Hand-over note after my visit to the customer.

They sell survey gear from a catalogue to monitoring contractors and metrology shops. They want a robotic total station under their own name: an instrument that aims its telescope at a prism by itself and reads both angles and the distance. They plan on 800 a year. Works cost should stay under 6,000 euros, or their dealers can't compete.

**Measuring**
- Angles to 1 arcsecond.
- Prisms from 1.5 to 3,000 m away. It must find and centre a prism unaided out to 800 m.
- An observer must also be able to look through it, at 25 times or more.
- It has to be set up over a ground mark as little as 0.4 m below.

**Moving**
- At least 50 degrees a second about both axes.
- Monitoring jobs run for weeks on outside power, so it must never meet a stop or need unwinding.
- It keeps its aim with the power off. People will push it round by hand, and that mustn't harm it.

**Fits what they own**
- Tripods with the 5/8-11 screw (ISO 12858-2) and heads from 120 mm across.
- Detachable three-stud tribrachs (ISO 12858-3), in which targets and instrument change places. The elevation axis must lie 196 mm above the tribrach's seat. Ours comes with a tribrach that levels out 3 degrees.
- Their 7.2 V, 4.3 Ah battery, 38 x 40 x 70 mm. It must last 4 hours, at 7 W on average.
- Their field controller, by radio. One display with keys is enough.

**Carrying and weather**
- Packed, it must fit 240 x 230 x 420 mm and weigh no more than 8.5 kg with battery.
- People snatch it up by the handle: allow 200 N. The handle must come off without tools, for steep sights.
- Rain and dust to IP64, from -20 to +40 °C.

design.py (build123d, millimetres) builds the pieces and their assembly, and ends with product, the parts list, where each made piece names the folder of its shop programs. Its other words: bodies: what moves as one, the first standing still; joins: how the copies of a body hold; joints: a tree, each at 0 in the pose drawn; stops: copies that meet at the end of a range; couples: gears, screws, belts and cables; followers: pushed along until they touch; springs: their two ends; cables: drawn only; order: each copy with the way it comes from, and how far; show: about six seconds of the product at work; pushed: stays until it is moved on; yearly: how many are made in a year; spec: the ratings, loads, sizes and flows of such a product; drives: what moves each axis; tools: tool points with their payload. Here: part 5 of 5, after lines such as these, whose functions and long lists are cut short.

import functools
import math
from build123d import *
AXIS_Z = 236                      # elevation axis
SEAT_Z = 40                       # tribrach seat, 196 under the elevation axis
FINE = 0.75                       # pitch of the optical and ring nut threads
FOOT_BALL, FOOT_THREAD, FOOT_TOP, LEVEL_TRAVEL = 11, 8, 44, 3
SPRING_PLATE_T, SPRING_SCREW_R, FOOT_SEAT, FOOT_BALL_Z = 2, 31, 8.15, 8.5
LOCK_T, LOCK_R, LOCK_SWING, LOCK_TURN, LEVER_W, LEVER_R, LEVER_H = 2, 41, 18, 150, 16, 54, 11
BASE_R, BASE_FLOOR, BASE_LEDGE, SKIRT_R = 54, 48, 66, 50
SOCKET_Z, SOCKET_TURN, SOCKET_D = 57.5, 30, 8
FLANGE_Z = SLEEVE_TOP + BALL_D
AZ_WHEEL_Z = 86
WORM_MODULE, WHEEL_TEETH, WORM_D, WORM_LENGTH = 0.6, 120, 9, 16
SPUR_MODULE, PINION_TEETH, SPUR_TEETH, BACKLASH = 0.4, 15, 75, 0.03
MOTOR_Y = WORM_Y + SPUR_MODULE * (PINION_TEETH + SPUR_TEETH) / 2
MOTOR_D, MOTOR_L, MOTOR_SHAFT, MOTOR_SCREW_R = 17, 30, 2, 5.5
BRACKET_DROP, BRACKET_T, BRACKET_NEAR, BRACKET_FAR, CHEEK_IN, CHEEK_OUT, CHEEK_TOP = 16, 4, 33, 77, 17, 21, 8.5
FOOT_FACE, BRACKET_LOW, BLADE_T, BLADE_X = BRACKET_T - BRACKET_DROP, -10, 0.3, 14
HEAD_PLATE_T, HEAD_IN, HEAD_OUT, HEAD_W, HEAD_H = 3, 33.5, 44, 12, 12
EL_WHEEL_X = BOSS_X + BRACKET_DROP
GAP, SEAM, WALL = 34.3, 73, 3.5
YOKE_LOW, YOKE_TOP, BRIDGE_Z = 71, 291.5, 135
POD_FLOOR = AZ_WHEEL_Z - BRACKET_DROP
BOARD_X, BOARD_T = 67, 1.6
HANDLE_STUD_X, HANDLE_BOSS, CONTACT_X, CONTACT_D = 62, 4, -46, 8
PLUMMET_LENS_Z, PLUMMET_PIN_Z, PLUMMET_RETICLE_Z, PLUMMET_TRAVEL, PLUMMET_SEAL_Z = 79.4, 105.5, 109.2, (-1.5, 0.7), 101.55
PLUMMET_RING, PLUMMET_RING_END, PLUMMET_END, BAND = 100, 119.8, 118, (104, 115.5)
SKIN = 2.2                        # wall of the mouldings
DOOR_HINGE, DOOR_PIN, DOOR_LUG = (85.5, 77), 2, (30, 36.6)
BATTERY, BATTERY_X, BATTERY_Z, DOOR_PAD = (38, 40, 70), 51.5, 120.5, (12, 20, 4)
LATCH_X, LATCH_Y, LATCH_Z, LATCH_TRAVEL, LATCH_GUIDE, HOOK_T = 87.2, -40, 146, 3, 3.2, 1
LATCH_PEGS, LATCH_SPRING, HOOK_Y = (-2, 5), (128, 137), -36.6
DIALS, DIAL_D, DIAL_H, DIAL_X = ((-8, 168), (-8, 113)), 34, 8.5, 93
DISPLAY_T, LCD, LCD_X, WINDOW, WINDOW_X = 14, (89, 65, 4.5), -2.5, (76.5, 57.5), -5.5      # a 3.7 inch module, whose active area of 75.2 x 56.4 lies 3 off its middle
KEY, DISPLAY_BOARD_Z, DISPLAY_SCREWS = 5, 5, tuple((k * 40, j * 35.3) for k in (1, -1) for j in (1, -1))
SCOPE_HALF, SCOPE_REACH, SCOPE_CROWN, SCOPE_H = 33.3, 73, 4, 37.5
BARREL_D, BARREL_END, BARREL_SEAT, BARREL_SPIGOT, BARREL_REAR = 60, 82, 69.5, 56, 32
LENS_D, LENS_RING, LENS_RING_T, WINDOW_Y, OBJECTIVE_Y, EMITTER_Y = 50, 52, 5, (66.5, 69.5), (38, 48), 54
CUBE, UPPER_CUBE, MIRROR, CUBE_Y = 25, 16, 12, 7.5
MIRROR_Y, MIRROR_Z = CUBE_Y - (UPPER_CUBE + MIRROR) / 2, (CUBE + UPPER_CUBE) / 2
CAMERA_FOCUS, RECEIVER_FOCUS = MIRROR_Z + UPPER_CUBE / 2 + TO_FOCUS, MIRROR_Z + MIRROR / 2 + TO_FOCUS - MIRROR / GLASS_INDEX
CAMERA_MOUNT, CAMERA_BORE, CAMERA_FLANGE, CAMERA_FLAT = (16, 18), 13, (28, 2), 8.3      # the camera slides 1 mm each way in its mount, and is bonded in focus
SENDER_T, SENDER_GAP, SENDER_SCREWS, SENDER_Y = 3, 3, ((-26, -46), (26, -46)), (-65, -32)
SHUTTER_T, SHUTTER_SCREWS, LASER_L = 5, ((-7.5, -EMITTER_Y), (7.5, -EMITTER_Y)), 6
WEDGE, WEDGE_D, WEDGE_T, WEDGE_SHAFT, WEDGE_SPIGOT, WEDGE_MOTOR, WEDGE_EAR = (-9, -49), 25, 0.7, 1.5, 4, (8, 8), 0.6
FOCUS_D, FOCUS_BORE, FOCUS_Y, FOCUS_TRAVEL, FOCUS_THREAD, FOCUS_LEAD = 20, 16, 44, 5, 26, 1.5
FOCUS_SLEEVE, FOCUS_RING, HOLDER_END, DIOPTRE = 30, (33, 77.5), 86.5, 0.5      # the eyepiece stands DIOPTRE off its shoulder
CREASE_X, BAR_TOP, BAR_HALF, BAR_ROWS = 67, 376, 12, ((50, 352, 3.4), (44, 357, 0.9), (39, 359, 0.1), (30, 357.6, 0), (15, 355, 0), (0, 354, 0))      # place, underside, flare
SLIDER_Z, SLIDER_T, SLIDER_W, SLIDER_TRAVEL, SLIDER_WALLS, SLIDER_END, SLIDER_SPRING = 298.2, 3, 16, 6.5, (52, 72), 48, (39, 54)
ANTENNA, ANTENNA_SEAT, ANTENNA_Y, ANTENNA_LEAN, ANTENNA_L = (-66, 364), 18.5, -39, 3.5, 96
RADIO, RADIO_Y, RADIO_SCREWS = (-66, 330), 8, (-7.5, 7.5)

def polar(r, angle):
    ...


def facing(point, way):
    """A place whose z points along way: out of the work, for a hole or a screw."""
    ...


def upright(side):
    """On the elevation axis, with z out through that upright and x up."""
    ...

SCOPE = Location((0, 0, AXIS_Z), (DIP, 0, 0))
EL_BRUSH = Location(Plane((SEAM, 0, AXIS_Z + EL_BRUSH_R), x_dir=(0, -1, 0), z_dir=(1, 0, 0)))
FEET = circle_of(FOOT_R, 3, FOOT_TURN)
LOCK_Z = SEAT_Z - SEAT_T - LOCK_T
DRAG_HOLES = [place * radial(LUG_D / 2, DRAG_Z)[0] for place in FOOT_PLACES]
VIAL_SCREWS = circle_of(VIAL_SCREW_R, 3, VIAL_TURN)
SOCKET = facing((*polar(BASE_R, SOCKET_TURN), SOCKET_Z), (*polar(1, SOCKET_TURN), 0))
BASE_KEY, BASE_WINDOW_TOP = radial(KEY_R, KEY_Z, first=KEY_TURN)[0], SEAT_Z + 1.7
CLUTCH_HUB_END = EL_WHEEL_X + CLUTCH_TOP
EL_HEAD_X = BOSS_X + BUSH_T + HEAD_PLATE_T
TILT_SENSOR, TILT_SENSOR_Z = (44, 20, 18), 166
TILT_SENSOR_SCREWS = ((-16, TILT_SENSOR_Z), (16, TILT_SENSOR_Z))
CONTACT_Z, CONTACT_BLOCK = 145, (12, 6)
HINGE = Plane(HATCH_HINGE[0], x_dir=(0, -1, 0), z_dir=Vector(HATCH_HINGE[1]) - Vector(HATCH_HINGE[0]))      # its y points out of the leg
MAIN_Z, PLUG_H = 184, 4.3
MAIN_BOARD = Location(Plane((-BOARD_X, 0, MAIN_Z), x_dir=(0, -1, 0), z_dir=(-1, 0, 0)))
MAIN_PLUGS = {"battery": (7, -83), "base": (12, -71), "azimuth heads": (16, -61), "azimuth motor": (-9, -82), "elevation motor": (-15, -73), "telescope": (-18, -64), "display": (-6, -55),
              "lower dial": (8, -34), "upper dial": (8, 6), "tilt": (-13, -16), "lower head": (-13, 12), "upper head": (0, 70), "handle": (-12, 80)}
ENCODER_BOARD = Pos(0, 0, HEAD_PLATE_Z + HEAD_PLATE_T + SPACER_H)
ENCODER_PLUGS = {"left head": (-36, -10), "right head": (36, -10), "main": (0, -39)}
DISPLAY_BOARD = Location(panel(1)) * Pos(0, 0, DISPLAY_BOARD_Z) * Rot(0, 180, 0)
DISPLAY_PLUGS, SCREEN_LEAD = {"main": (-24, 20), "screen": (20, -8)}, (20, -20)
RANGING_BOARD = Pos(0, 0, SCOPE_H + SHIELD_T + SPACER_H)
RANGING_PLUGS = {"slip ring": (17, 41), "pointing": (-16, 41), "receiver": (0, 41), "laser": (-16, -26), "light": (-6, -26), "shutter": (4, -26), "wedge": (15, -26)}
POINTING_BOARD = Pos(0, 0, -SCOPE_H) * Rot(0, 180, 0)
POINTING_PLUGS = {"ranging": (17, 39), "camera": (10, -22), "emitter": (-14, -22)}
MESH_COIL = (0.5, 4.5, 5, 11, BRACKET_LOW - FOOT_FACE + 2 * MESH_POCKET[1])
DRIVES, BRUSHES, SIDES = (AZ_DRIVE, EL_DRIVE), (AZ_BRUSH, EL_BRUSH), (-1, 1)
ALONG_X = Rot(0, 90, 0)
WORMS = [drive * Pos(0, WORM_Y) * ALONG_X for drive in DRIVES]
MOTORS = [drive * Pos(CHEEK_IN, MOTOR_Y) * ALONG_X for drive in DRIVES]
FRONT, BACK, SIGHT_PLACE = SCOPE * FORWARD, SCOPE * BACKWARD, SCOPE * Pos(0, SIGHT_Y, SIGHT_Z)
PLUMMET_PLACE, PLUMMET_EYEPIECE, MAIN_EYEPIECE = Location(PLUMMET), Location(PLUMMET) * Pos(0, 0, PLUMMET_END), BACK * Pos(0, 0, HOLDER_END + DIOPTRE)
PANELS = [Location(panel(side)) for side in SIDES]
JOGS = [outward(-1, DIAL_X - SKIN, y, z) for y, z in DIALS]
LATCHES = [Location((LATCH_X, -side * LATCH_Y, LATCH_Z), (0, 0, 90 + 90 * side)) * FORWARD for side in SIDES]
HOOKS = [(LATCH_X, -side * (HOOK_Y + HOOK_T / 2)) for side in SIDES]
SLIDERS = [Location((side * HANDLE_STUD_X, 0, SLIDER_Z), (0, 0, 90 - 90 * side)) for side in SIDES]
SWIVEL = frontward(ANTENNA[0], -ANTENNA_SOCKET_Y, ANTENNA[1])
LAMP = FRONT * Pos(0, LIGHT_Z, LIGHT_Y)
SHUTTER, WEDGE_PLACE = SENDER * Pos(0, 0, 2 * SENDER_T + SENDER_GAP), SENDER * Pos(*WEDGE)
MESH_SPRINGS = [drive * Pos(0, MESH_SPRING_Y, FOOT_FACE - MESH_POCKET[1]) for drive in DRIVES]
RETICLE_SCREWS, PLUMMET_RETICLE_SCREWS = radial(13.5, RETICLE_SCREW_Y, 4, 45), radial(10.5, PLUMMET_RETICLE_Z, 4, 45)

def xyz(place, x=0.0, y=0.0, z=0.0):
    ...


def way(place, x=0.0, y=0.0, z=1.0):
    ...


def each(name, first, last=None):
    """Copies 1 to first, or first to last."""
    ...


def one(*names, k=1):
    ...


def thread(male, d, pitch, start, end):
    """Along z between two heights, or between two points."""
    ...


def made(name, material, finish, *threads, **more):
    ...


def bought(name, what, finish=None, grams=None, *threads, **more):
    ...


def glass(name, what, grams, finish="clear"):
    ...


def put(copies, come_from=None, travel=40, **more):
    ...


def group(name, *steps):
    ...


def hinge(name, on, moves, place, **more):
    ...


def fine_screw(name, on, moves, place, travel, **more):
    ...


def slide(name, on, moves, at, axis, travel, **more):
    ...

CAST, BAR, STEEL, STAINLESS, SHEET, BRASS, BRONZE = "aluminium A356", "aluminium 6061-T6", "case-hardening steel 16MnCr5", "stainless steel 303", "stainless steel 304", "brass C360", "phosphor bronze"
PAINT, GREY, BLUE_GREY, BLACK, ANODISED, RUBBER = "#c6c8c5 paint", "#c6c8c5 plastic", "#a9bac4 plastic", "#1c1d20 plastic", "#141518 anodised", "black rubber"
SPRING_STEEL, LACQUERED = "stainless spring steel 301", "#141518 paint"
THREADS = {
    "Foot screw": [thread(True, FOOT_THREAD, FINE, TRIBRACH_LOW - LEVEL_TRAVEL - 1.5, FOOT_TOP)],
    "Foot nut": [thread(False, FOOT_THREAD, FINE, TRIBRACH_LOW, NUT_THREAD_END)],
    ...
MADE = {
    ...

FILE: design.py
    "Handle stud": (STAINLESS, "stainless steel"), "Handle front": ("PC", GREY), "Handle rear": ("PC", GREY), "Grip pad": ("TPE", RUBBER), "Lock slider": ("PA6-GF30", "#9b9d9b plastic"),
    "Slider spring": (SPRING_STEEL, "stainless steel"), "Hatch": ("PC", GREY), "Antenna plate": ("PC-ABS", "#34363a plastic"),
    **{f"{name} board": ("FR4", "green") for name in ("Main", "Encoder", "Display", "Ranging")}, "Pointing board": ("FR4", "black"),
    "Tilt eccentric": (BRASS, "brass"), "Camera mount": (BAR, ANODISED), "Sender plate": (SHEET, "stainless steel"), "Laser plate": (SHEET, "stainless steel"),
}
STANDARD = {
    "ISO4762 M2x4": ["Blade screw"], "ISO4762 M2x6": ["Head screw"], "ISO4762 M2x10": ["Laser pull screw"], "ISO4762 M2.5x8": ["Sender screw"],
    "ISO4762 M2.5x6": ["Cap screw", "Panel screw"], "ISO4762 M2.5x10": ["Hub screw", "Top cover screw"], "ISO4762 M2.5x16": ["Bottom cover screw"],
    "ISO4762 M3x6": ["Retainer screw", "Head plate screw"], "ISO4762 M3x8": ["Tilt bracket screw", "Right bush screw", "Cover screw", "Bracket screw", "Barrel screw"], "ISO4762 M3x10": ["Trunnion screw", "Block screw"],
    "ISO4762 M3x12": ["Left bush screw"], "ISO4762 M4x10": ["Sleeve screw", "Deck screw"], "ISO7045 M2x4": ["Receiver screw", "Wedge motor screw"], "ISO7045 M2x5": ["Camera screw"], "ISO7045 M2x6": ["Slip ring screw", "Motor screw"],
    "ISO7045 M2x8": ["Encoder board screw", "Shutter screw"], "ISO7045 M2x12": ["Vial screw"], "ISO4026 M2x5": ["Plummet reticle screw"], "ISO4026 M2x6": ["Laser push screw"], "ISO4026 M2x8": ["Reticle screw"],
    "ISO7045 M2.5x6": ["Main board screw", "Pointing board screw", "Tilt sensor screw"], "ISO7045 M2.5x8": ["Brush screw", "Emitter screw"], "ISO7045 M2.5x10": ["Ranging board screw"],
    "TAPPING 2.2x6.5": ["Display board screw", "Sight screw", "Radio screw"], "TAPPING 2.9x13": ["Handle screw"], "ISO4026 M2.5x3": ["Gear set screw", "Nut lock screw"], "ISO4026 M2x2": ["Pinion screw"], "ISO4026 M2x4": ["Hub lock screw"], "DIN6799 4": ["Worm clip"],
    "ISO2338 2x10": ["Door pin"], "ISO2338 2x6": ["Focus pin"], "ISO2338 2x8": ["Plummet pin"], "ISO2338 3x8": ["Base key", "Block dowel"], "ISO2338 3x10": ["Prism dowel"], "ISO2338 1.5x14": ["Hatch pin"], "ISO4035 M6": ["Antenna nut"],
}
BLACKENED = ("Panel screw", "Sight screw", "Cap screw", "Reticle screw")
MOTOR_NAME, BEARING_NAME = "coreless DC motor 17 mm, 6 V 2.6 W, 3 ohm, 4 mN m at 6000 rpm and 0.6 A, with encoder", "flanged ball bearing F685ZZ 5 x 11 x 5"
JOG_NAME, ANTENNA_NAME = "sealed rotary encoder 12 mm with detents and panel seal, 3.3 V", "swivel antenna 2.4 GHz with friction hinge and bulkhead socket"
WEDGE_NAME = "two-phase stepper motor 8 mm, 5 V 0.1 A, 0.3 mN m"
UNITS = [
    bought("Spring plate screw", "wide-head slotted screw DIN 921 M5x8", "blackened steel", 5, thread(True, 5, 0.8, 0, -8)),
    bought("Foot stop screw", "wide-head slotted screw DIN 921 M4x6", "nickel", 2.4, thread(True, 4, 0.7, 0, -6)),
    bought("Drag screw", "set screw M3x8 with a nylon tip", "stainless steel", 0.3, thread(True, 3, 0.5, 0, -7)),
    bought("Round vial", "circular level 18 mm, 10 minutes per 2 mm", "#c9e08a plastic", 5, *[thread(False, 2, 0.4, [x, y, 0], [x, y, 4.2]) for x, y in VIAL_SCREWS]),
    bought("Vial spring", "wave spring washer 14 x 17.5, 30 N at 1 mm", "stainless steel", 0.2, material=SPRING_STEEL), glass("Base window", "coated plane window 34 x 1.5", 3.4),
    bought("Worm spring", "wave spring washer 5.1 x 6.8, 20 N at 0.6 mm", "stainless steel", 0.05, material=SPRING_STEEL),
    bought("Tilt spring", "wave spring washer 3.2 x 7, 40 N at 1.5 mm", "stainless steel", 0.1, material=SPRING_STEEL),
    bought("Reticle spring", "wave spring washer 12.5 x 15.2, 10 N at 0.8 mm", "stainless steel", 0.1, material=SPRING_STEEL),
    bought("Plummet reticle spring", "multi-turn wave spring 16.2 x 18.6, 8 N at 2.6 mm", "stainless steel", 0.2, material=SPRING_STEEL),
    bought("Trunnion plunger", "spring plunger M4 with an acetal pin, 10 N", "stainless steel", 0.5, thread(True, 4, 0.7, 1, 8.5)),
    *[bought(name, f"ORING {size}", RUBBER, material="rubber NBR") for name, size in (("Plummet seal", "20x1"), ("Plummet outer seal", "22x1"), ("Focus inner seal", "18x1"), ("Eyepiece seal", "15x1"), ("Hatch catch", "2x1.5"))],
    bought("Base socket", "sealed six-pin panel socket M8, 8 V, 2 A a pin, two pins for each pole", "nickel", 6, thread(True, SOCKET_D, FINE, 0, -12)),
    bought("Azimuth slip ring", "slip ring disc 94 mm, four gold tracks, 3 A", "gold", 16), bought("Elevation slip ring", "slip ring disc 52 mm, four gold tracks and a four-way socket, 2 A", "gold", 8),
    bought("Brush block", "slip ring brush block, four sprung gold wires with 1 mm of travel, 3 A", BLACK, 3),
    bought("Thrust balls", "thrust ball cage 18 x 29, sixteen 3 mm balls", "steel", 6),
    bought("Wave spring", "wave spring washer 33 x 41, 70 N at 1.5 mm", "blackened steel", 2, material="spring steel"),
    bought("Foot spring", "wave spring washer 8.3 x 11, 25 N at 0.6 mm", "stainless steel", 0.1, material=SPRING_STEEL), bought("Focus seal", "ORING 27x1.5", RUBBER, material="rubber NBR"),
    bought("Worm bearing", BEARING_NAME, "steel", 1.5), bought("Worm bearing inner ring", BEARING_NAME, "steel", 0.7),
    bought("Motor", MOTOR_NAME, "nickel", 24, *[thread(False, 2, 0.4, [0, y, 0], [0, y, -2.6]) for y in (MOTOR_SCREW_R, -MOTOR_SCREW_R)]), bought("Motor rotor", MOTOR_NAME, "copper", 6),
    glass("Glass circle", "absolute code disc 80 x 48 x 2, chrome on glass", 16), bought("Read head", "encoder read head with LED and linear CCD, 3.3 V 20 mA", BLACK, 5),
    bought("Hatch ring", "ORING 1.5x1", RUBBER, material="rubber NBR"), bought("Cable sleeve", "PTFE tube 8 x 7 x 37", "white plastic", 0.9),
    bought("Board spacer", "nylon spacer 5 x 2.7 x 3", "white plastic", 0.1),
    bought("Tilt sensor", "two-axis liquid tilt sensor, 3 minutes, 3.3 V 15 mA", "nickel", 55, *[thread(False, 2.5, 0.45, [x, y, 0], [x, y, 6]) for x, y in TILT_SENSOR_SCREWS]),
    glass("Plummet prism", "right-angle prism 8 mm on its forked mount", 3), glass("Plummet lens", "achromat 10 mm, f 30", 1), glass("Plummet reticle", "ring reticle in a flanged 11 mm mount", 1),
    glass("Plummet eye lens", "eyepiece lens group 10 mm, f 10", 1.5, "#10181c glass"), glass("Eyepiece lens", "eyepiece lens group 10 mm, f 7", 1.5, "#10181c glass"),
    bought("Jog encoder", JOG_NAME, "zinc steel", 4, thread(True, 7, FINE, 0, SKIN + 2.8)), bought("Jog shaft", JOG_NAME, "aluminium", 1), bought("Jog nut", "panel nut M7 x 0.75", "nickel", 1, thread(False, 7, FINE, 0, 2)),
    bought("Battery", "lithium-ion pack 7.2 V 4.3 Ah with keyway, protection circuit and thermistor", "#3a3d42 plastic", 195), bought("Battery contacts", "battery contact block with plug, three spring contacts, 3 A", BLACK, 2),
    bought("Touch screen", "3.7 inch colour touch display module 89 x 65 x 4.5, 3.3 V 0.6 W", "#151b22 glass", 48), bought("Light guide", "light pipe 3 mm", "clear", 0.1),
    glass("Light window", "glass window 14 x 1.5", 0.6, "#07090b glass"), bought("Target light", "LED lamp module 14 mm with lens, 3 V 60 mA", BLACK, 5), glass("Sight rod", "sighting collimator rod 3.4 x 3.4 x 17", 0.5, "#c8d0d6 glass"),
    glass("Front window", "coated plane window 50 x 3", 15, "#0a1412 glass"), glass("Beam prism", "rod prism 6 x 6 x 15.5 with a mirrored 46 degree end, blackened but for its two ports", 1), glass("Objective", "cemented triplet 50 mm, f 90, flat behind, back focus 83", 70),
    glass("Dichroic prism", "dichroic cube 25 mm, reflects from 670 nm up", 39), glass("Camera prism", "dichroic cube 16 mm, passes infrared", 10), glass("Mirror cube", "right-angle mirror cube 12 mm", 4),
    bought("Ranging laser", "laser diode module with monitor diode and collimator, 4 mm beam, 690 nm, 5 mW, 2.4 V 40 mA", "brass", 2),
    bought("Receiver", "avalanche photodiode module with 0.5 mm stop, near-range diffuser, narrow-band filter, fibre port, bias supply with a gain input and 200 MHz amplifier, 3.3 V", "nickel", 5),
    bought("Wedge motor", WEDGE_NAME, "nickel", 2), bought("Wedge rotor", WEDGE_NAME, "steel", 0.5), glass("Grey wedge", "circular grey wedge 25 x 0.7 on a hub, density 0 to 5", 1, "#4a4d50 glass"),
    bought("Reference shutter", "mirror shutter with a port for the reference fibre, 3.3 V 60 mA", BLACK, 6), bought("Pointing camera", "1/3 inch area image sensor module with an infrared band filter in a 13 mm barrel, 3.3 V 60 mA", BLACK, 4),
    bought("Pointing emitter", "infrared laser module with collimator and a dichroic folding prism that passes red, 3.3 V 50 mA", BLACK, 14),
    glass("Focus lens", "negative lens 12 mm, f -32", 0.7), glass("Erecting prism", "roof prism in a 16 mm mount", 9), glass("Reticle", "cross-hair reticle in a flanged 11 mm mount", 1.5),
    bought("Handle contact pins", "sealed spring contact plug, four pins with 1 mm of travel, 8 mm", "gold", 1), bought("Handle contact pad", "contact pad, four ways, 8 mm", "gold", 0.5),
    bought("Antenna socket", ANTENNA_NAME, "blackened steel", 4, thread(True, 6, 1, 0, -10)), bought("Antenna", ANTENNA_NAME, "#2b2c30 rubber", 10), bought("Radio", "potted long-range Bluetooth module, 3.3 V 100 mA", "nickel", 4),
]
PIECES = {name: piece for entry in (*[made(name, *look, *THREADS.get(name, ())) for name, look in MADE.items()],
                                    *[bought(name, what, "blackened steel" if name in BLACKENED else "stainless steel") for what, names in STANDARD.items() for name in names], *UNITS) for name, piece in entry.items()}
PIECES["Telescope body"]["inside"] = LACQUERED      # against stray light
PIECES["Drive blade"]["flexible"] = True

AXES, LATCH_JOINTS = ("azimuth", "elevation"), ("latch", "rear latch")
UP, DOWN, LEFT, RIGHT, NEAR, FAR = (0, 0, 1), (0, 0, -1), (-1, 0, 0), (1, 0, 0), (0, -1, 0), (0, 1, 0)
SCOPE_UP, SCOPE_DOWN, AHEAD, BEHIND = way(SCOPE), way(SCOPE, z=-1), way(FRONT), way(BACK)


def clutch(k):
    return [f"Clutch lining-{2 * k - 1}", f"Worm wheel-{k}", f"Clutch lining-{2 * k}", *one("Pressure washer", "Wave spring", "Clutch nut", k=k)]


def drive_steps(k):
    place, pair = DRIVES[k - 1], (2 * k - 1, 2 * k)
    out, back, under, inward = way(place, 1, 0, 0), way(place, -1, 0, 0), way(place, z=-1), way(place, 0, -1, 0)
    return group(f"{AXES[k - 1]} drive", put(f"Drive bracket-{k}"), put(one("Motor", "Motor rotor", k=k), back, 50), put(each("Motor screw", *pair), out, 15), put(f"Pinion-{k}", out, 15),
                 put(f"Pinion screw-{k}", way(place), 20), put(f"Worm-{k}", out, 60), put(one("Worm bearing", "Worm bearing inner ring", k=pair[0]), out, 20), put(one("Worm bearing", "Worm bearing inner ring", k=pair[1]), back, 15),
                 put(f"Worm spring-{k}", back, 10), put(f"Worm clip-{k}", way(place), 15), put(f"Spur gear-{k}", out, 20), put(f"Gear set screw-{k}", way(place), 20),
                 put(f"Mesh spring-{k}", under, 15), put(f"Drive foot-{k}", under, 15), put(f"Drive blade-{k}", inward, 10), put(each("Blade screw", 4 * k - 3, 4 * k), inward, 15))


def eyepiece_steps(k, mount, glass_, out, back, *more):
    """An eyepiece is screwed through its mount, and the stop ring is bonded onto it from behind."""
    return group(f"ocular {k}", put(mount), group(f"eyepiece {k}", put(f"Eyepiece-{k}"), put(glass_, back, 20), put(f"Eyepiece seal-{k}", in_place="opened")), put(f"@eyepiece {k}", out, 15),
                 put(f"Eyepiece stop-{k}", back, 15), *more)


def screwed_in(name, frame, places, travel=15):
    return [put(f"{name}-{k}", way(frame * place), travel) for k, place in enumerate(places, 1)]


# Each worm wheel counts to the link that its clutch grips, though a hand can slip it; the thrust balls' cage, which turns at half speed, counts to the base
BODIES = {
    "base plate": ["Base plate-1", "Spring plate-1", *each("Spring plate screw", 3), *each("Foot spring", 3)],
    **{f"foot screw {k}": one("Foot screw", "Foot knob", "Foot stop screw", k=k) for k in (1, 2, 3)},
    "tribrach": [*one("Tribrach body", "Round vial", "Vial spring", "Lock retainer"), "Wave spring-3", *[copy for name in ("Foot nut", "Drag screw", "Vial screw", "Retainer screw") for copy in each(name, 3)]],
    "base": [*one("Base", "Base socket", "Base key", "Base window", "Azimuth slip ring", "Sleeve", "Thrust balls", "Azimuth hub", "Hub lock screw", "Glass circle", "Nut lock screw"), *clutch(1),
             *[copy for name in ("Base stud", "Slip ring screw", "Sleeve screw") for copy in each(name, 3)]],
    "lock ring": ["Lock ring-1"],
    "yoke": [*one("Spindle", "Spindle nut", "Encoder board", "Yoke", "Cap", "Cap gasket", "Tilt bracket", "Tilt sensor", "Tilt eccentric", "Main board", "Plummet prism", "Prism dowel", "Plummet tube", "Plummet seal",
                  "Plummet reticle", "Plummet reticle spring", "Plummet cap", "Plummet outer seal", "Left gasket",
                  "Right gasket", "Left cover", "Right cover", "Door gasket", "Battery contacts", "Blank cover", "Display housing", "Touch screen", "Light guide", "Keypad", "Display board", "Handle contact pins"),
             *[copy for count, names in (
                 (2, ("Brush block", "Drive foot", "Drive blade", "Blade screw", "Mesh spring", "Head plate", "Board spacer", "Encoder board screw", "Cap screw", "Trunnion bush", "Trunnion plunger",
                      "Tilt sensor screw", "Jog encoder", "Jog nut", "Door pin", "Panel gasket", "Handle stud")), (3, ("Tilt spring", "Tilt bracket screw")),
                 (4, ("Brush screw", "Deck screw", "Bracket screw", "Plummet reticle screw", "Read head", "Head plate screw", "Left bush screw", "Right bush screw", "Display board screw")),
                 (6, ("Main board screw",)), (8, ("Head screw", "Panel screw")), (12, ("Cover screw",))) for name in names for copy in each(name, count)], *each("Blade screw", 5, 6)],
    "battery": ["Battery-1"],
    "handle": [*one("Handle front", "Handle rear", "Handle contact pad", "Antenna plate", "Antenna socket", "Antenna nut", "Radio", "Hatch catch"), *each("Handle screw", 4),
               *[copy for name in ("Grip pad", "Slider spring", "Radio screw", "Hatch pin", "Hatch ring") for copy in each(name, 2)]],
    **{f"{axis} bracket": [*one("Drive bracket", "Motor", k=k), *each("Worm bearing", 2 * k - 1, 2 * k), *each("Motor screw", 2 * k - 1, 2 * k), *each("Blade screw", 4 * k - 1, 4 * k)] for k, axis in enumerate(AXES, 1)},
    **{f"{axis} worm": [*one("Worm", "Worm spring", "Worm clip", "Spur gear", "Gear set screw", k=k), *each("Worm bearing inner ring", 2 * k - 1, 2 * k)] for k, axis in enumerate(AXES, 1)},
    **{f"{axis} rotor": one("Motor rotor", "Pinion", "Pinion screw", k=k) for k, axis in enumerate(AXES, 1)},
    "telescope": [*one("Telescope body", "Top cover", "Bottom cover", "Bezel", "Light window", "Target light", "Peep sight", "Sight rod", "Objective barrel", "Front window", "Beam prism", "Objective", "Optical block",
                       "Dichroic prism", "Camera prism", "Mirror cube", "Receiver", "Camera mount", "Pointing camera", "Pointing emitter", "Sender plate", "Wedge motor", "Laser plate", "Reference shutter", "Ranging laser",
                       "Focus tube", "Focus inner seal", "Erecting prism", "Reticle spring", "Reticle", "Eyepiece holder", "Ranging shield",
                       "Ranging board", "Pointing board", "Elevation hub", "Clutch hub", "Cable sleeve", "Elevation slip ring"),
                  *one("Glass circle", "Nut lock screw", k=2), *clutch(2), *each("Slip ring screw", 4, 6), *each("Board spacer", 3, 6), *each("Hub screw", 6), *each("Trunnion screw", 8),
                  *[copy for count, names in ((2, ("Trunnion", "Telescope gasket", "Sight screw", "Lens ring", "Barrel screw", "Block screw", "Block dowel", "Camera screw", "Receiver screw", "Shutter screw", "Emitter screw",
                                                   "Sender screw", "Wedge motor screw")), (3, ("Laser pull screw", "Laser push screw")),
                                              (4, ("Top cover screw", "Bottom cover screw", "Ranging board screw", "Pointing board screw", "Reticle screw"))) for name in names for copy in each(name, count)]],
    "grey wedge": one("Wedge rotor", "Grey wedge"),
    "focus ring": one("Focus ring", "Focus seal"),
    "eyepiece": [*one("Eyepiece", "Eyepiece stop", "Eyepiece seal", k=2), "Eyepiece lens-1"],
    "focus lens": one("Focus cell", "Focus lens", "Focus nut", "Focus pin"),
    "plummet ring": one("Plummet ring", "Plummet band"),
    "plummet lens": one("Plummet cell", "Plummet lens", "Plummet pin"),
    "plummet eyepiece": one("Eyepiece", "Eyepiece stop", "Eyepiece seal", "Plummet eye lens"),
    **{f"jog dial {k}": one("Jog shaft", "Jog dial", k=k) for k in (1, 2)},
    "battery door": [*one("Battery door", "Door pad"), *each("Latch spring", 2)],
    **{name: one("Latch", "Latch hook", k=k) for k, name in enumerate(LATCH_JOINTS, 1)},
    **{f"handle lock {k}": [f"Lock slider-{k}"] for k in (1, 2)},
    "hatch": ["Hatch-1"],
    "antenna": ["Antenna-1"],
}

JOINS = [
    *[[f"Foot knob-{k}", f"Foot screw-{k}", "press"] for k in (1, 2, 3)], *[[f"Foot nut-{k}", "Tribrach body-1", "glue"] for k in (1, 2, 3)],
    *[[f"Jog dial-{k}", f"Jog shaft-{k}", "glue"] for k in (1, 2)], *[[f"Door pin-{k}", "Right cover-1", "glue"] for k in (1, 2)], *[[f"Hatch pin-{k}", "Handle front-1", "glue"] for k in (1, 2)],
    *[[f"Worm bearing-{k}", f"Drive bracket-{(k + 1) // 2}", "press"] for k in (1, 2, 3, 4)],
    ["Focus pin-1", "Focus nut-1", "press"], ["Plummet pin-1", "Plummet cell-1", "press"], ["Prism dowel-1", "Yoke-1", "press"], ["Plummet band-1", "Plummet ring-1", "press"],
    *[[f"Block dowel-{k}", "Telescope body-1", "press"] for k in (1, 2)],
    ["Grip pad-1", "Handle front-1", "glue"], ["Grip pad-2", "Handle rear-1", "glue"],
    ["Glass circle-2", "Elevation hub-1", "glue"], ["Eyepiece lens-1", "Eyepiece-2", "glue"], *[[*one(*pair, k=k), "glue"] for pair in (("Eyepiece stop", "Eyepiece"), ("Latch hook", "Latch")) for k in (1, 2)],
    *[[*one(*pair), "glue"] for pair in (
        ("Base key", "Base"), ("Base window", "Base"), ("Cable sleeve", "Clutch hub"), ("Right gasket", "Right cover"), ("Door gasket", "Right cover"),
        ("Front window", "Objective barrel"), ("Objective", "Objective barrel"), ("Camera prism", "Optical block"), ("Hatch catch", "Handle front"),
        ("Glass circle", "Azimuth hub"), ("Plummet prism", "Spindle"), ("Plummet lens", "Plummet cell"), ("Plummet cap", "Plummet tube"), ("Plummet eye lens", "Eyepiece"),
        ("Tilt eccentric", "Yoke"), ("Battery contacts", "Right cover"), ("Door pad", "Battery door"), ("Touch screen", "Display housing"), ("Light guide", "Display housing"),
        ("Bezel", "Top cover"), ("Light window", "Bezel"), ("Target light", "Bezel"), ("Sight rod", "Peep sight"), ("Beam prism", "Front window"), ("Dichroic prism", "Optical block"),
        ("Mirror cube", "Optical block"), ("Pointing camera", "Camera mount"), ("Grey wedge", "Wedge rotor"), ("Ranging laser", "Reference shutter"), ("Focus lens", "Focus cell"),
        ("Erecting prism", "Focus tube"), ("Handle contact pins", "Yoke"), ("Handle contact pad", "Handle rear"))],
    # Thread sealant where a thread passes an outer wall, and thread lock on what turns; the other screws get thread lock too, but aren't listed
    *[[copy, into, "glue"] for into, copies in (
        ("Base-1", [*each("Base stud", 3), *each("Sleeve screw", 3), "Base socket-1"]), ("Cap-1", each("Cap screw", 2)), ("Spindle-1", ["Spindle nut-1"]), ("Focus tube-1", ["Eyepiece holder-1"]),
        ("Yoke-1", [*each("Bracket screw", 2), *each("Brush screw", 2), *each("Handle stud", 2), "Plummet tube-1"]), ("Telescope body-1", ["Objective barrel-1"]),
        *[(f"{gear}-{k}", [f"{screw}-{k}"]) for gear, screw in (("Spur gear", "Gear set screw"), ("Pinion", "Pinion screw")) for k in (1, 2)]) for copy in copies],
]

DOOR_OPEN, HATCH_OPEN, MESH_GIVE = 100, 200, 3.2
UNLATCHED = dict.fromkeys(LATCH_JOINTS, -LATCH_TRAVEL)
LEVEL_TURNS, FOCUS_TURNS, DIOPTRE_TURN = 360 * LEVEL_TRAVEL / FINE, 360 * FOCUS_TRAVEL / FOCUS_LEAD, 360 * DIOPTRE / FINE
JOINTS = [
    *[hinge(f"foot screw {k}", "base plate", f"foot screw {k}", Pos(x, y, FOOT_BALL_Z), range=[-LEVEL_TURNS, LEVEL_TURNS]) for k, (x, y) in enumerate(FEET, 1)],
    slide("level", "base plate", "tribrach", [0, 0, SEAT_Z], list(UP), [-LEVEL_TRAVEL, LEVEL_TRAVEL]),
    hinge("tribrach lock", "tribrach", "lock ring", Pos(0, 0, LOCK_Z), range=[-LOCK_SWING, 0], holds_by=["Wave spring-3", "Lock ring-1"]),
    slide("lift off", "tribrach", "base", [0, 0, SEAT_Z], list(UP), [0, 20], after={"tribrach lock": -LOCK_SWING}, comes_out=True, holds_by="hand"),
    hinge("azimuth", "base", "yoke", Pos(0, 0, FLANGE_Z)),
    hinge("elevation", "yoke", "telescope", upright(1)),
    *[hinge(f"{axis} mesh", "yoke", f"{axis} bracket", drive * Pos(0, BRACKET_NEAR - BLADE_T / 2, (FOOT_FACE + BRACKET_LOW) / 2) * ALONG_X, range=[-MESH_GIVE, 0], flexes=f"Drive blade-{k}")
      for k, (axis, drive) in enumerate(zip(AXES, DRIVES), 1)],
    *[hinge(f"{axis} worm", f"{axis} bracket", f"{axis} worm", place) for axis, place in zip(AXES, WORMS)],
    *[hinge(f"{axis} rotor", f"{axis} bracket", f"{axis} rotor", place) for axis, place in zip(AXES, MOTORS)],
    hinge("grey wedge", "telescope", "grey wedge", WEDGE_PLACE),
    hinge("focus ring", "telescope", "focus ring", BACK * Pos(0, 0, FOCUS_Y), range=[-FOCUS_TURNS, FOCUS_TURNS]),
    slide("focus", "telescope", "focus lens", xyz(BACK, z=FOCUS_Y), BEHIND, [-FOCUS_TRAVEL, FOCUS_TRAVEL]),
    fine_screw("plummet focus", "yoke", "plummet ring", PLUMMET_PLACE * Pos(0, 0, PLUMMET_RING), PLUMMET_TRAVEL, holds_by=["Plummet seal-1", "Plummet ring-1"]),
    slide("plummet lens", "yoke", "plummet lens", xyz(PLUMMET_PLACE, z=PLUMMET_PIN_Z), way(PLUMMET_PLACE), list(PLUMMET_TRAVEL)),
    fine_screw("plummet dioptre", "yoke", "plummet eyepiece", PLUMMET_EYEPIECE, (-DIOPTRE, DIOPTRE), holds_by=["Eyepiece seal-1", "Plummet cap-1"]),
    fine_screw("dioptre", "telescope", "eyepiece", MAIN_EYEPIECE, (-DIOPTRE, DIOPTRE), holds_by=["Eyepiece seal-2", "Eyepiece holder-1"]),
    *[hinge(f"jog dial {k}", "yoke", f"jog dial {k}", place) for k, place in enumerate(JOGS, 1)],
    hinge("battery door", "yoke", "battery door", facing((DOOR_HINGE[0], 0, DOOR_HINGE[1]), FAR), range=[0, DOOR_OPEN], after=UNLATCHED, holds_by=["Latch hook-1", "Right cover-1"]),
    *[slide(name, "battery door", name, xyz(place), list(UP), [-LATCH_TRAVEL, 0]) for name, place in zip(LATCH_JOINTS, LATCHES)],
    slide("battery", "yoke", "battery", [BATTERY_X, 0, BATTERY_Z], list(RIGHT), [0, BATTERY[0]], after={**UNLATCHED, "battery door": DOOR_OPEN}, comes_out=True, holds_by=["Door pad-1", "Battery-1"]),
    slide("handle", "yoke", "handle", [0, 0, YOKE_TOP], list(UP), [0, 20], after={f"handle lock {k}": SLIDER_TRAVEL for k in (1, 2)}, comes_out=True, holds_by="hand"),
    *[slide(f"handle lock {k}", "handle", f"handle lock {k}", xyz(place), way(place, -1, 0, 0), [0, SLIDER_TRAVEL]) for k, place in enumerate(SLIDERS, 1)],
    hinge("hatch", "handle", "hatch", Location(HINGE), range=[0, HATCH_OPEN], holds_by=["Hatch ring-1", "Hatch-1"]),      # it covers a bare recess
    hinge("antenna", "handle", "antenna", SWIVEL, range=[ANTENNA_LEAN - 180, 0], holds_by=["Antenna-1", "Antenna socket-1"]),
]
COUPLES = [
    {"follows": "level", "drive": "foot screw 1", "ratio": -FINE / 360, "between": ["Foot nut-1", "Foot screw-1"]},
    *[{"follows": f"foot screw {k}", "drive": "level", "ratio": -360 / FINE, "between": [f"Foot screw-{k}", f"Foot nut-{k}"]} for k in (2, 3)],
    {"follows": "focus", "drive": "focus ring", "ratio": -FOCUS_LEAD / 360, "between": ["Focus nut-1", "Focus ring-1"]},
    *[{"follows": f"{axis} worm", "drive": axis, "ratio": sense * WHEEL_TEETH, "between": one("Worm", "Worm wheel", k=k)} for k, axis, sense in ((1, "azimuth", -1), (2, "elevation", 1))],
    *[{"follows": f"{axis} rotor", "drive": f"{axis} worm", "ratio": -SPUR_TEETH / PINION_TEETH, "between": one("Pinion", "Spur gear", k=k)} for k, axis in enumerate(AXES, 1)],
]
STOPS = [
    *[{"joint": "tribrach lock", "at": at, "between": ["Lock ring-1", copy]} for at, copy in ((-LOCK_SWING, "Tribrach body-1"), (0, "Base stud-1"))],
    *[{"joint": "focus", "at": at, "between": ["Focus pin-1", "Focus tube-1"]} for at in (-FOCUS_TRAVEL, FOCUS_TRAVEL)],
    *[{"joint": "plummet lens", "at": at, "between": ["Plummet pin-1", "Plummet tube-1"]} for at in PLUMMET_TRAVEL],
    *[{"joint": joint, "at": at, "between": [f"{name}-{k}", mount]} for k, joint, mount in ((1, "plummet dioptre", "Plummet cap-1"), (2, "dioptre", "Eyepiece holder-1"))
      for at, name in ((-DIOPTRE_TURN, "Eyepiece"), (DIOPTRE_TURN, "Eyepiece stop"))],
    {"joint": "level", "at": LEVEL_TRAVEL, "between": ["Foot nut-1", "Foot stop screw-1"]},
    *[{"joint": name, "at": at, "between": [f"Latch-{k}", "Battery door-1"]} for k, name in enumerate(LATCH_JOINTS, 1) for at in (-LATCH_TRAVEL, 0)],
    *[{"joint": f"handle lock {k}", "at": at, "between": [f"Lock slider-{k}", "Handle front-1"]} for k in (1, 2) for at in (0, SLIDER_TRAVEL)],
]
SPRINGS = [
    *[{"copy": f"Latch spring-{k}", "from": ["battery door", [*spot, LATCH_SPRING[0]]], "to": [name, [*spot, LATCH_SPRING[1]]]} for k, (name, spot) in enumerate(zip(LATCH_JOINTS, HOOKS), 1)],
    *[{"copy": f"Slider spring-{k}", "from": ["handle", [side * SLIDER_SPRING[0], 0, SLIDER_Z]], "to": [f"handle lock {k}", [side * SLIDER_SPRING[1], 0, SLIDER_Z]]} for k, side in enumerate(SIDES, 1)],
    *[{"copy": f"Mesh spring-{k}", "from": ["yoke", xyz(place)], "to": [f"{axis} bracket", xyz(place, z=MESH_COIL[4])]} for k, (axis, place) in enumerate(zip(AXES, MESH_SPRINGS), 1)],
]

PLUMMET_OUT, PLUMMET_IN, FACE_OUT, DISPLAY_OUT, DISPLAY_IN = way(PLUMMET_PLACE), way(PLUMMET_PLACE, z=-1), way(PANELS[0]), way(PANELS[1]), way(PANELS[1], z=-1)
ORDER = [
    put("Base-1"), put(each("Base stud", 3), DOWN, 20), put("Base socket-1", way(SOCKET), 25), put("Base key-1", way(BASE_KEY), 15), put("Azimuth slip ring-1", UP, 20), put(each("Slip ring screw", 3), UP, 20),
    group("azimuth axis", put("Sleeve-1"), *[put(copy, UP, 30) for copy in clutch(1)], put("Nut lock screw-1", FAR, 25),
          group("azimuth circle", put("Azimuth hub-1"), put("Glass circle-1", UP, 15)), put("@azimuth circle", UP, 20), put("Hub lock screw-1", FAR, 30), put("Thrust balls-1", UP, 15),
          group("spindle", put("Spindle-1"), put("Head plate-1", UP, 25), put(each("Head plate screw", 4), UP, 20), put(each("Board spacer", 2), UP, 20), put("Encoder board-1", UP, 20), put(each("Encoder board screw", 2), UP, 20)),
          put("@spindle", UP, 75), put("Spindle nut-1", DOWN, 15), put("Read head-1", RIGHT, 25), put("Read head-2", LEFT, 25), put(each("Head screw", 4), DOWN, 60)),
    put("@azimuth axis", UP, 40), put(each("Sleeve screw", 3), DOWN, 25), put("Base window-1", DOWN, 20),
    put("Yoke-1", UP, 70), put(each("Deck screw", 4), UP, 30), put("Prism dowel-1", UP, 30), put("Plummet prism-1", UP, 30), put("Cap gasket-1", UP, 20),
    put("Cap-1", UP, 20), put(each("Cap screw", 2), UP, 20),
    put("Brush block-1", path=[[0, 0, 3], [0, -75, 0]]), put(each("Brush screw", 2), UP, 70), drive_steps(1), put("@azimuth drive", FAR, 70), put(each("Bracket screw", 2), UP, 70),

    group("telescope", put("Telescope body-1"), put(each("Block dowel", 2), SCOPE_UP, 65),
          group("optics", put("Optical block-1"), *[put(copy, RIGHT, 35) for copy in one("Dichroic prism", "Camera prism", "Mirror cube")], put(one("Receiver", "Camera mount"), SCOPE_UP, 15)),
          put("@optics", SCOPE_UP, 65), put(each("Block screw", 2), SCOPE_DOWN, 35), put("Pointing emitter-1", SCOPE_DOWN, 30), put(each("Emitter screw", 2), SCOPE_DOWN, 30),
          group("objective", put("Objective barrel-1"), put("Objective-1", BEHIND, 30), put("Lens ring-2", BEHIND, 15)),
          put("@objective", AHEAD, 55), put("Barrel screw-1", SCOPE_UP, 20), put("Barrel screw-2", SCOPE_DOWN, 20),
          group("window", put("Front window-1"), put("Beam prism-1", BEHIND, 15)), put("@window", AHEAD, 40), put("Lens ring-1", AHEAD, 30),      # turned until the rod's port looks down at the beam hole
          group("focus", put("Focus tube-1"), *[put(copy, AHEAD, 65) for copy in one("Reticle", "Reticle spring", "Erecting prism")],
                group("focus cell", put("Focus cell-1"), put("Focus lens-1", AHEAD, 15)), put("@focus cell", AHEAD, 35), put("Focus nut-1", BEHIND, 55), put("Focus pin-1", RIGHT, 15),
                put("Focus inner seal-1", in_place="opened")),
          put("@focus", BEHIND, 60), group("focus ring", put("Focus ring-1"), put("Focus seal-1", in_place="opened")), put("@focus ring", BEHIND, 55),
          eyepiece_steps(2, "Eyepiece holder-1", "Eyepiece lens-1", BEHIND, AHEAD), put("@ocular 2", BEHIND, 15), *screwed_in("Reticle screw", BACK, RETICLE_SCREWS),
          put("Ranging shield-1", SCOPE_UP, 25), put(each("Board spacer", 3, 6), SCOPE_UP, 15), put("Ranging board-1", SCOPE_UP, 25), put(each("Ranging board screw", 4), SCOPE_UP, 20),
          put("Pointing board-1", SCOPE_DOWN, 15), put(each("Pointing board screw", 4), SCOPE_DOWN, 20),
          group("sender", put("Sender plate-1"), put(one("Wedge motor", "Wedge rotor"), SCOPE_UP, 15), put(each("Wedge motor screw", 2), SCOPE_UP, 15), put("Grey wedge-1", SCOPE_DOWN, 15),
                group("laser", put("Laser plate-1"), put("Reference shutter-1", SCOPE_DOWN, 15), put(each("Shutter screw", 2), SCOPE_DOWN, 15), put("Ranging laser-1", SCOPE_DOWN, 15),
                      put(each("Laser push screw", 3), SCOPE_DOWN, 15)),
                put("@laser", SCOPE_DOWN, 15), put(each("Laser pull screw", 3), SCOPE_DOWN, 15)),
          put("@sender", SCOPE_DOWN, 20), put(each("Sender screw", 2), SCOPE_DOWN, 30),
          # with the reticle collimated and the boards on a test lead, the laser is aimed, and receiver and camera are set and tightened
          put("Pointing camera-1", SCOPE_UP, 15), put([*each("Receiver screw", 2), *each("Camera screw", 2)], SCOPE_UP, 30),
          put("Telescope gasket-2", SCOPE_DOWN, 15), put("Bottom cover-1", SCOPE_DOWN, 20), put(each("Bottom cover screw", 4), SCOPE_DOWN, 40)),
    put("@telescope", UP, 140),
    put("Trunnion-1", LEFT, 55), put("Trunnion-2", RIGHT, 55), put(each("Trunnion screw", 4), LEFT, 55), put(each("Trunnion screw", 5, 8), RIGHT, 55),
    *[step for k, side in ((1, LEFT), (2, RIGHT)) for step in (group(f"bush {k}", put(f"Trunnion bush-{k}"), put(f"Trunnion plunger-{k}", UP, 15)), put(f"@bush {k}", side, 45))],
    put("Head plate-2", LEFT, 35), put(each("Left bush screw", 4), LEFT, 40), put(each("Right bush screw", 4), RIGHT, 40),
    group("elevation circle", put("Elevation hub-1"), put("Glass circle-2", RIGHT, 15)), put("@elevation circle", LEFT, 30), put(each("Hub screw", 3), LEFT, 30),
    put("Read head-3", path=[[0, 0, 7], [-35, 0, 0]]), put("Read head-4", path=[[0, 0, -7], [-35, 0, 0]]), put(each("Head screw", 5, 8), LEFT, 35),
    group("elevation clutch", put("Clutch hub-1"), *[put(copy, RIGHT, 25) for copy in clutch(2)], put("Nut lock screw-2", DOWN, 25)), put("@elevation clutch", RIGHT, 30),
    put(each("Hub screw", 4, 6), RIGHT, 30), put("Cable sleeve-1", RIGHT, 55), put("Elevation slip ring-1", RIGHT, 15), put(each("Slip ring screw", 4, 6), RIGHT, 15),
    group("top cover", put("Top cover-1"), group("target light", put("Bezel-1"), put("Light window-1", BEHIND, 20), put("Target light-1", BEHIND, 20)), put("@target light", AHEAD, 45),
          put("Peep sight-1", SCOPE_UP, 15), put("Sight rod-1", AHEAD, 25), put(each("Sight screw", 2), SCOPE_UP, 15)),
    put("Telescope gasket-1", SCOPE_UP, 15), put("@top cover", SCOPE_UP, 20), put(each("Top cover screw", 4), SCOPE_UP, 40),      # once the lead from the slip ring is plugged in
    drive_steps(2), put("@elevation drive", path=[[0, 0, -5], [40, 0, 0]]), put(each("Bracket screw", 3, 4), RIGHT, 40), put("Brush block-2", RIGHT, 15), put(each("Brush screw", 3, 4), RIGHT, 15),
    group("tilt sensor", put("Tilt bracket-1"), put("Tilt sensor-1", LEFT, 15), put(each("Tilt sensor screw", 2), RIGHT, 15)),
    put([*each("Tilt spring", 3), "Tilt eccentric-1"], LEFT, 40), put("@tilt sensor", LEFT, 40), put(each("Tilt bracket screw", 3), LEFT, 40),
    put("Handle contact pins-1", UP, 15), put(each("Handle stud", 2), UP, 15), put("Main board-1", LEFT, 20), put(each("Main board screw", 6), LEFT, 20),      # the tilt sensor is now set through the board

    group("left cover", put("Left cover-1"), *[put(one("Jog encoder", "Jog shaft", k=k), RIGHT, 35) for k in (1, 2)], put(each("Jog nut", 2), LEFT, 15), put(each("Jog dial", 2), LEFT, 15)),
    put("Left gasket-1", LEFT, 15), put("@left cover", LEFT, 20), put(each("Cover screw", 6), LEFT, 35),
    group("plummet", put("Plummet tube-1"), put("Plummet seal-1", in_place="opened"), group("plummet cell", put("Plummet cell-1"), put("Plummet lens-1", PLUMMET_IN, 15)), put("@plummet cell", PLUMMET_IN, 45),
          put("Plummet ring-1", PLUMMET_OUT, 25), put("Plummet pin-1", UP, 20), put("Plummet reticle-1", PLUMMET_OUT, 15), put("Plummet reticle spring-1", PLUMMET_OUT, 15),
          eyepiece_steps(1, "Plummet cap-1", "Plummet eye lens-1", PLUMMET_OUT, PLUMMET_IN, put("Plummet outer seal-1", in_place="opened")), put("@ocular 1", PLUMMET_OUT, 15),
          *screwed_in("Plummet reticle screw", PLUMMET_PLACE, PLUMMET_RETICLE_SCREWS)),
    put("@plummet", PLUMMET_OUT, 45), put("Plummet band-1", in_place="opened"),      # once the reticle is centred on the azimuth axis
    group("right cover", put("Right cover-1"), put("Battery contacts-1", LEFT, 15), put("Right gasket-1", LEFT, 40), put("Door gasket-1", RIGHT, 20)),
    put("@right cover", RIGHT, 40), put(each("Cover screw", 7, 12), RIGHT, 35), put("Battery-1", RIGHT, 45),
    group("door", put("Battery door-1"), put("Door pad-1", LEFT, 20), put(each("Latch spring", 2), LEFT, 20), put(each("Latch hook", 2), path=[[0, 0, 3.2], [-20, 0, 0]]),
          put("Latch-1", NEAR, 15), put("Latch-2", FAR, 15)),
    put("@door", path=[[0, 0, -LATCH_TRAVEL], [25, 0, 0]]), put("Door pin-1", NEAR, 20), put("Door pin-2", FAR, 20),      # it is the latches, not the door, that are held down
    group("display", put("Display housing-1"), put(one("Touch screen", "Light guide"), DISPLAY_IN, 25), put("Keypad-1", DISPLAY_IN, 25), put("Display board-1", DISPLAY_IN, 15), put(each("Display board screw", 4), DISPLAY_IN, 15)),
    put("Panel gasket-2", DISPLAY_OUT, 15), put("@display", DISPLAY_OUT, 20), put(each("Panel screw", 5, 8), DISPLAY_OUT, 25),
    put("Panel gasket-1", FACE_OUT, 15), put("Blank cover-1", FACE_OUT, 20), put(each("Panel screw", 4), FACE_OUT, 20),

    *[step for k, side in enumerate(SIDES, 1) for step in (
        group(f"lock {k}", put(f"Lock slider-{k}"), put(f"Slider spring-{k}", (-side, 0, 0), 15)), put(f"@lock {k}", path=[[-side * SLIDER_TRAVEL, 0, 0], [0, 0, 20]]))],
    group("handle rear", put("Handle rear-1"), put("Grip pad-2", FAR, 20), put("Radio-1", NEAR, 20), put(each("Radio screw", 2), NEAR, 20), put("Handle contact pad-1", NEAR, 15)),
    group("handle front", put("Handle front-1"), put("Grip pad-1", NEAR, 20), put("Antenna plate-1", NEAR, 15), put(one("Antenna socket", "Antenna"), NEAR, 25), put("Antenna nut-1", FAR, 25),
          put(each("Hatch ring", 2), NEAR, 25), put("Hatch catch-1", NEAR, 15), put("Hatch-1", NEAR, 25), put("Hatch pin-1", way(Location(HINGE), z=-1), 40), put("Hatch pin-2", way(Location(HINGE)), 40)),
    put("@handle rear", FAR, 50), put("@handle front", NEAR, 50), put(each("Handle screw", 4), FAR, 45),

    group("tribrach body", put("Tribrach body-1"), put("Vial spring-1", UP, 20), put("Round vial-1", UP, 20), put(each("Vial screw", 3), DOWN, 20)), put("@tribrach body", DOWN, 25),

    put("Lock ring-1", DOWN, 25, turn={"at": [0, 0, LOCK_Z], "axis": list(UP), "angle": -LOCK_SWING}), put("Wave spring-3", DOWN, 15), put("Lock retainer-1", DOWN, 15), put(each("Retainer screw", 3), DOWN, 15),
    group("foot plate", put("Base plate-1"), put(each("Foot screw", 3), UP, 15), put(each("Foot spring", 3), UP, 40), put("Spring plate-1", UP, 40), put(each("Spring plate screw", 3), UP, 15), put(each("Foot knob", 3), UP, 35),
          put(each("Foot nut", 3), UP, 25), put(each("Foot stop screw", 3), UP, 20)),
    put("@foot plate", DOWN, 25), *screwed_in("Drag screw", Pos(), DRAG_HOLES),
]


def cable(d, body, *corners):
    """A lead along straight runs between corners, each turned by a bend of three and a half diameters."""
    points = [Vector(*corner) for corner in corners]
    runs = [(b - a).normalized() for a, b in zip(points, points[1:])]
    through = [(points[0], runs[0])]
    for corner, before, after in zip(points[1:], runs, runs[1:]):
        reach = 3.5 * d * math.tan(math.radians(before.get_angle(after)) / 2)
        through += [(corner - before * reach, before), (corner + after * reach, after)]
    through.append((points[-1], runs[-1]))
    return {"d": d, "finish": "black rubber", "through": [[body, [round(v, 2) for v in at], [round(v, 3) for v in run]] for at, run in through]}


def plug(board, spot, rise=8):
    """The last corner of a lead, over its plug, and the plug's mouth."""
    return xyz(board, *spot, BOARD_T + PLUG_H + rise), xyz(board, *spot, BOARD_T + PLUG_H)


def to_main(name, d, *corners):
    """A lead from the chamber; its last corner gives the lane in which it passes under the main board."""
    (x, _, z), (over, mouth) = corners[-1], plug(MAIN_BOARD, MAIN_PLUGS[name])
    return cable(d, "yoke", *corners[:-1], (x, over[1], z), (over[0], over[1], z), over, mouth)


def in_upright(name, *corners, rise=6):
    return cable(THIN, "yoke", *corners, *plug(MAIN_BOARD, MAIN_PLUGS[name], rise))


def in_telescope(d, board, spot, *corners):
    over, mouth = plug(board, spot, 3.5 * d + 0.5)
    return cable(d, "telescope", *[xyz(SCOPE, *corner) for corner in (*corners[:-1], (*corners[-1], over[2]), over, mouth)])


# Rails: 7.2 V, 2.4 A at most (motors 1.35, the rest 1.05), from the battery or from the base socket through the azimuth slip ring, each by a 3 A plug and a 3 A fuse on the main board; then a diode and a MOSFET switch each
#   for the motors and for the rest. 3.3 V from a regulator on the main board (0.2 A) and from one each on the display, ranging and pointing boards.
# The power key closes both switches through the display's lead, and the controller keeps them closed; pressed again, the controller lets go, which cuts the drives with all else.
# Main board: controller, and a bridge for each motor, with a shunt and a comparator that chop its current at 0.67 A (0.6 A at peak torque; unchopped, a stalled one would draw 2.3 A; six-core leads with their encoders,
#   1 A plugs). The worms lock, so there are no brakes. Dividers give the controller the battery's and the motors' voltage. The base socket's data pins are RS-232, behind a transceiver and clamps.
#   Its inputs: tilt sensor, two jog encoders, two elevation read heads, and two azimuth read heads by way of the encoder board.
# Display board: touch screen, keys and light sensor; 7.2 V, a serial pair and the power key's line. Handle: 3.3 V and a serial pair through the contact pins to the radio,
#   coaxial lead to the antenna. Telescope: 7.2 V and a serial pair through the elevation slip ring and the hollow right trunnion to the ranging board
# Ranging: the laser is modulated at 75 MHz (2 m of range a turn of phase) and at lower tones that count the turns; the echo is mixed down to 10 kHz, where 1 mm is 50 ns.
#   The shutter switches the beam to the reference fibre, whose phase is taken off. A loop on the monitor diode holds the laser's power. The controller levels each echo:
THICK, THIN, REAR_LANE, LOOP_Y, SIDE_LANE = 1.8, 1.2, 25.2, 54.5, 28.6
SHUTTER_Z = -SCOPE_H - 2 * SENDER_T - SENDER_GAP - SHUTTER_T / 2
CABLES = [
    cable(THICK, "base", *[(*polar(r, SOCKET_TURN), z) for r, z in ((BASE_R - 12, SOCKET_Z), (34, SOCKET_Z), (34, BASE_LEDGE))]),
    to_main("base", THICK, (0, -50, POD_FLOOR + 4), (0, -50, 83), (-50, -50, 83), (-50, 0, 83)),
    to_main("battery", THICK, (BATTERY_X - SKIN - 2, 0, CONTACT_Z), (40.3, 0, CONTACT_Z), (40.3, -31, CONTACT_Z), (44, -31, 80), (44, -56, 80), (-47, -56, 80), (-47, 0, 80)),
    to_main("azimuth heads", THICK, *plug(ENCODER_BOARD, ENCODER_PLUGS["main"])[::-1], (-16, -47, 124), (-44, -47, 89), (-44, 0, 89)),
    to_main("azimuth motor", THICK, xyz(MOTORS[0], z=-MOTOR_L), (-43, MOTOR_Y, AZ_WHEEL_Z), (-43, 0, AZ_WHEEL_Z)),
    to_main("elevation motor", THICK, xyz(MOTORS[1], z=-MOTOR_L), (EL_WHEEL_X, REAR_LANE, AXIS_Z - MOTOR_Y), (EL_WHEEL_X, REAR_LANE, 107), (45, REAR_LANE, 107), (45, 52, 107), (-46, 52, 107), (-46, 34, 89), (-46, 0, 89)),
    to_main("telescope", THICK, xyz(EL_BRUSH, -4, 14, 2.8), (SEAM + 3, REAR_LANE, 269), (SEAM + 3, REAR_LANE, 190), (66, REAR_LANE, 172), (66, REAR_LANE, 103), (48, REAR_LANE, 103), (48, 57, 103), (-49, 57, 103),
            (-49, 38, 83), (-49, 0, 83)),
    to_main("display", THICK, *plug(DISPLAY_BOARD, DISPLAY_PLUGS["main"], 16)[::-1], (-51, 44, 112), (-51, 24, 80), (-51, 0, 80)),
    cable(THIN, "yoke", xyz(DISPLAY_BOARD, *SCREEN_LEAD, DISPLAY_BOARD_Z + SKIN + LCD[2] - DISPLAY_T), plug(DISPLAY_BOARD, SCREEN_LEAD, 5)[0], *plug(DISPLAY_BOARD, DISPLAY_PLUGS["screen"], 5)),
    *[cable(THIN, "yoke", (side * 41, HEAD_W / 2, 98.5), (side * 41, 19, 98.5), (side * 41, 19, 125), *plug(ENCODER_BOARD, ENCODER_PLUGS[name], 5)) for side, name in zip(SIDES, ("left head", "right head"))],
    in_upright("upper dial", (-86, DIALS[0][0], DIALS[0][1] + 6), (-86, DIALS[0][0], 180), (-84, -24, 180), (-82, -24, 236), (-82, DIALS[0][0], 236), rise=9),
    in_upright("lower dial", (-86, DIALS[1][0], DIALS[1][1] + 6), (-86, DIALS[1][0], 128), (-86, 22, 128), (-84, 22, 150), rise=9),
    in_upright("tilt", (-55, 22, TILT_SENSOR_Z), (-55, 29, TILT_SENSOR_Z), (-79, 29, TILT_SENSOR_Z)),
    in_upright("lower head", (-61, HEAD_W / 2, 196), (-61, 29, 196), (-79, 29, 196)),
    in_upright("upper head", (-EL_HEAD_X - HEAD_H, 0, 278.3), (-79, 0, 278.3)),
    in_upright("handle", (CONTACT_X, 0, YOKE_TOP - WALL), (CONTACT_X, 0, 283.5), (-58, 12, 283.5), (-79, 12, 283.5)),
    cable(THIN, "handle", (CONTACT_X + 2, 2, YOKE_TOP + SKIN), (-44, 13, 295.5), (-46, 13, 308), (-48.5, 7.2, 325), (RADIO[0] + 10.5, 7.2, 325)),
    cable(THIN, "handle", (-70, 7.2, RADIO[1] + 10.5), (-70, 7.2, 356), (ANTENNA[0], 0, ANTENNA[1]), xyz(SWIVEL, z=-10)),
    in_telescope(THICK, RANGING_BOARD, RANGING_PLUGS["slip ring"], (CLUTCH_HUB_END + 3.5, 0, 10.5), (CLUTCH_HUB_END + 3.5, 0, 0), (19.5, 0, 0), (19.5, 20, 0), (19.5, 34, 20), (17, LOOP_Y, 20), (17, LOOP_Y)),
    in_telescope(THICK, POINTING_BOARD, POINTING_PLUGS["ranging"], *plug(RANGING_BOARD, RANGING_PLUGS["pointing"], 7)[::-1], (-16, LOOP_Y, 54.4), (-17, LOOP_Y)),
    in_telescope(THIN, RANGING_BOARD, RANGING_PLUGS["laser"], (-3.5, -EMITTER_Y, SHUTTER_Z - 6), (-16, -EMITTER_Y, SHUTTER_Z - 6), (-SIDE_LANE, -37, SHUTTER_Z - 3), (-SIDE_LANE, -37)),
    in_telescope(THIN, RANGING_BOARD, RANGING_PLUGS["receiver"], (5, MIRROR_Y, 48), (12, MIRROR_Y, 48), (12, 24)),
    in_telescope(THIN, RANGING_BOARD, RANGING_PLUGS["shutter"], (7, 6 - EMITTER_Y, SHUTTER_Z), (7, -41, SHUTTER_Z), (SIDE_LANE, -39, SHUTTER_Z), (SIDE_LANE, -39)),
    in_telescope(THIN, RANGING_BOARD, RANGING_PLUGS["wedge"], (WEDGE_MOTOR[0] / 2 - WEDGE[0], WEDGE[1], -33), (19, WEDGE[1], -33), (19, -36, -33), (SIDE_LANE, -36, -33), (SIDE_LANE, -36)),
    cable(1, "telescope", *[xyz(SCOPE, *corner) for corner in ((10.5, -EMITTER_Y, SHUTTER_Z), (18, -EMITTER_Y, SHUTTER_Z), (SIDE_LANE, -33, SHUTTER_Z - 4), (SIDE_LANE, -33, 49), (22, -19, 49), (0, -19, 49),
                                                               (0, MIRROR_Y - 5, 49))]),      # the reference fibre
    cable(THIN, "telescope", xyz(LAMP, 0, 2.5, -20), *[xyz(SCOPE, *corner) for corner in ((0, -33, 52.5), (-14, -31, 58), (-22, 20, 58), (-12, 20, 58), (-12, -12, 58))],
          *plug(SCOPE * RANGING_BOARD, RANGING_PLUGS["light"], 10)),
    in_telescope(THIN, POINTING_BOARD, POINTING_PLUGS["camera"], (-CAMERA_MOUNT[0] / 2, CUBE_Y, CAMERA_FOCUS + 1.5), (-24, CUBE_Y, CAMERA_FOCUS + 1.5), (-SIDE_LANE, -33, 50), (-SIDE_LANE, -33)),
    in_telescope(THIN, POINTING_BOARD, POINTING_PLUGS["emitter"], (4.3, -33, -32.5), (16, -33, -32.5), (16, -33)),
]

product = {
    "name": "Robotic total station",
    "yearly": 800,
    "pieces": PIECES,
    "bodies": BODIES,
    "joins": JOINS,
    "joints": JOINTS,
    "stops": STOPS,
    "couples": COUPLES,
    "followers": [{"joint": "plummet lens", "between": ["Plummet pin-1", "Plummet ring-1"], "pushed": True}],
    "springs": SPRINGS,
    # 4 mN m x 600 : 1 x 25 % gives 0.6 N m, and 6000 rpm 60 degrees a second. The clutch slips there too: 70 N on 19 mm, with friction of 0.3 and 0.15 on its two sides.
    # Bearings, plungers, brushes, unbalance and reaching full speed in 0.2 s take under 0.2 N m on either axis. The sprung mesh rubs with 9 of the 18 N mm that reach the worm, which the 25 % holds
    "drives": [{"joint": axis, "by": one("Motor", "Motor rotor", k=k), "rated": 0.3, "peak": 0.6, "speed": 60} for k, axis in enumerate(AXES, 1)]
    + [{"joint": "grey wedge", "by": one("Wedge motor", "Wedge rotor"), "rated": 0.0002, "peak": 0.0003, "speed": 1800}],
    "tools": [{"on": "Objective barrel-1", "at": xyz(FRONT, z=BARREL_END), "payload_kg": 0}],
    "cables": CABLES,
    "order": ORDER,
    "show": [{"move": {"antenna": ANTENNA_LEAN - 180, "azimuth": -40, "elevation": -25}, "seconds": 1.2}, {"light": True, "seconds": 0.4}, {"move": {"azimuth": 35, "elevation": -5}, "seconds": 1.4},
             {"light": True, "seconds": 0.4}, {"move": {"azimuth": 215, "elevation": -193}, "seconds": 3.2}],
    "spec": {"size": [None, 202, 375], "grams": 7600, "volts": 7.2, "watts": 7, "run_hours": 4, "ip": 64,
             "loads": [{"on": "Handle front-1", "newtons": 200, "way": list(UP), "at": [0, -5, BAR_TOP - 10]}]},      # its weight, snatched up by the handle
}
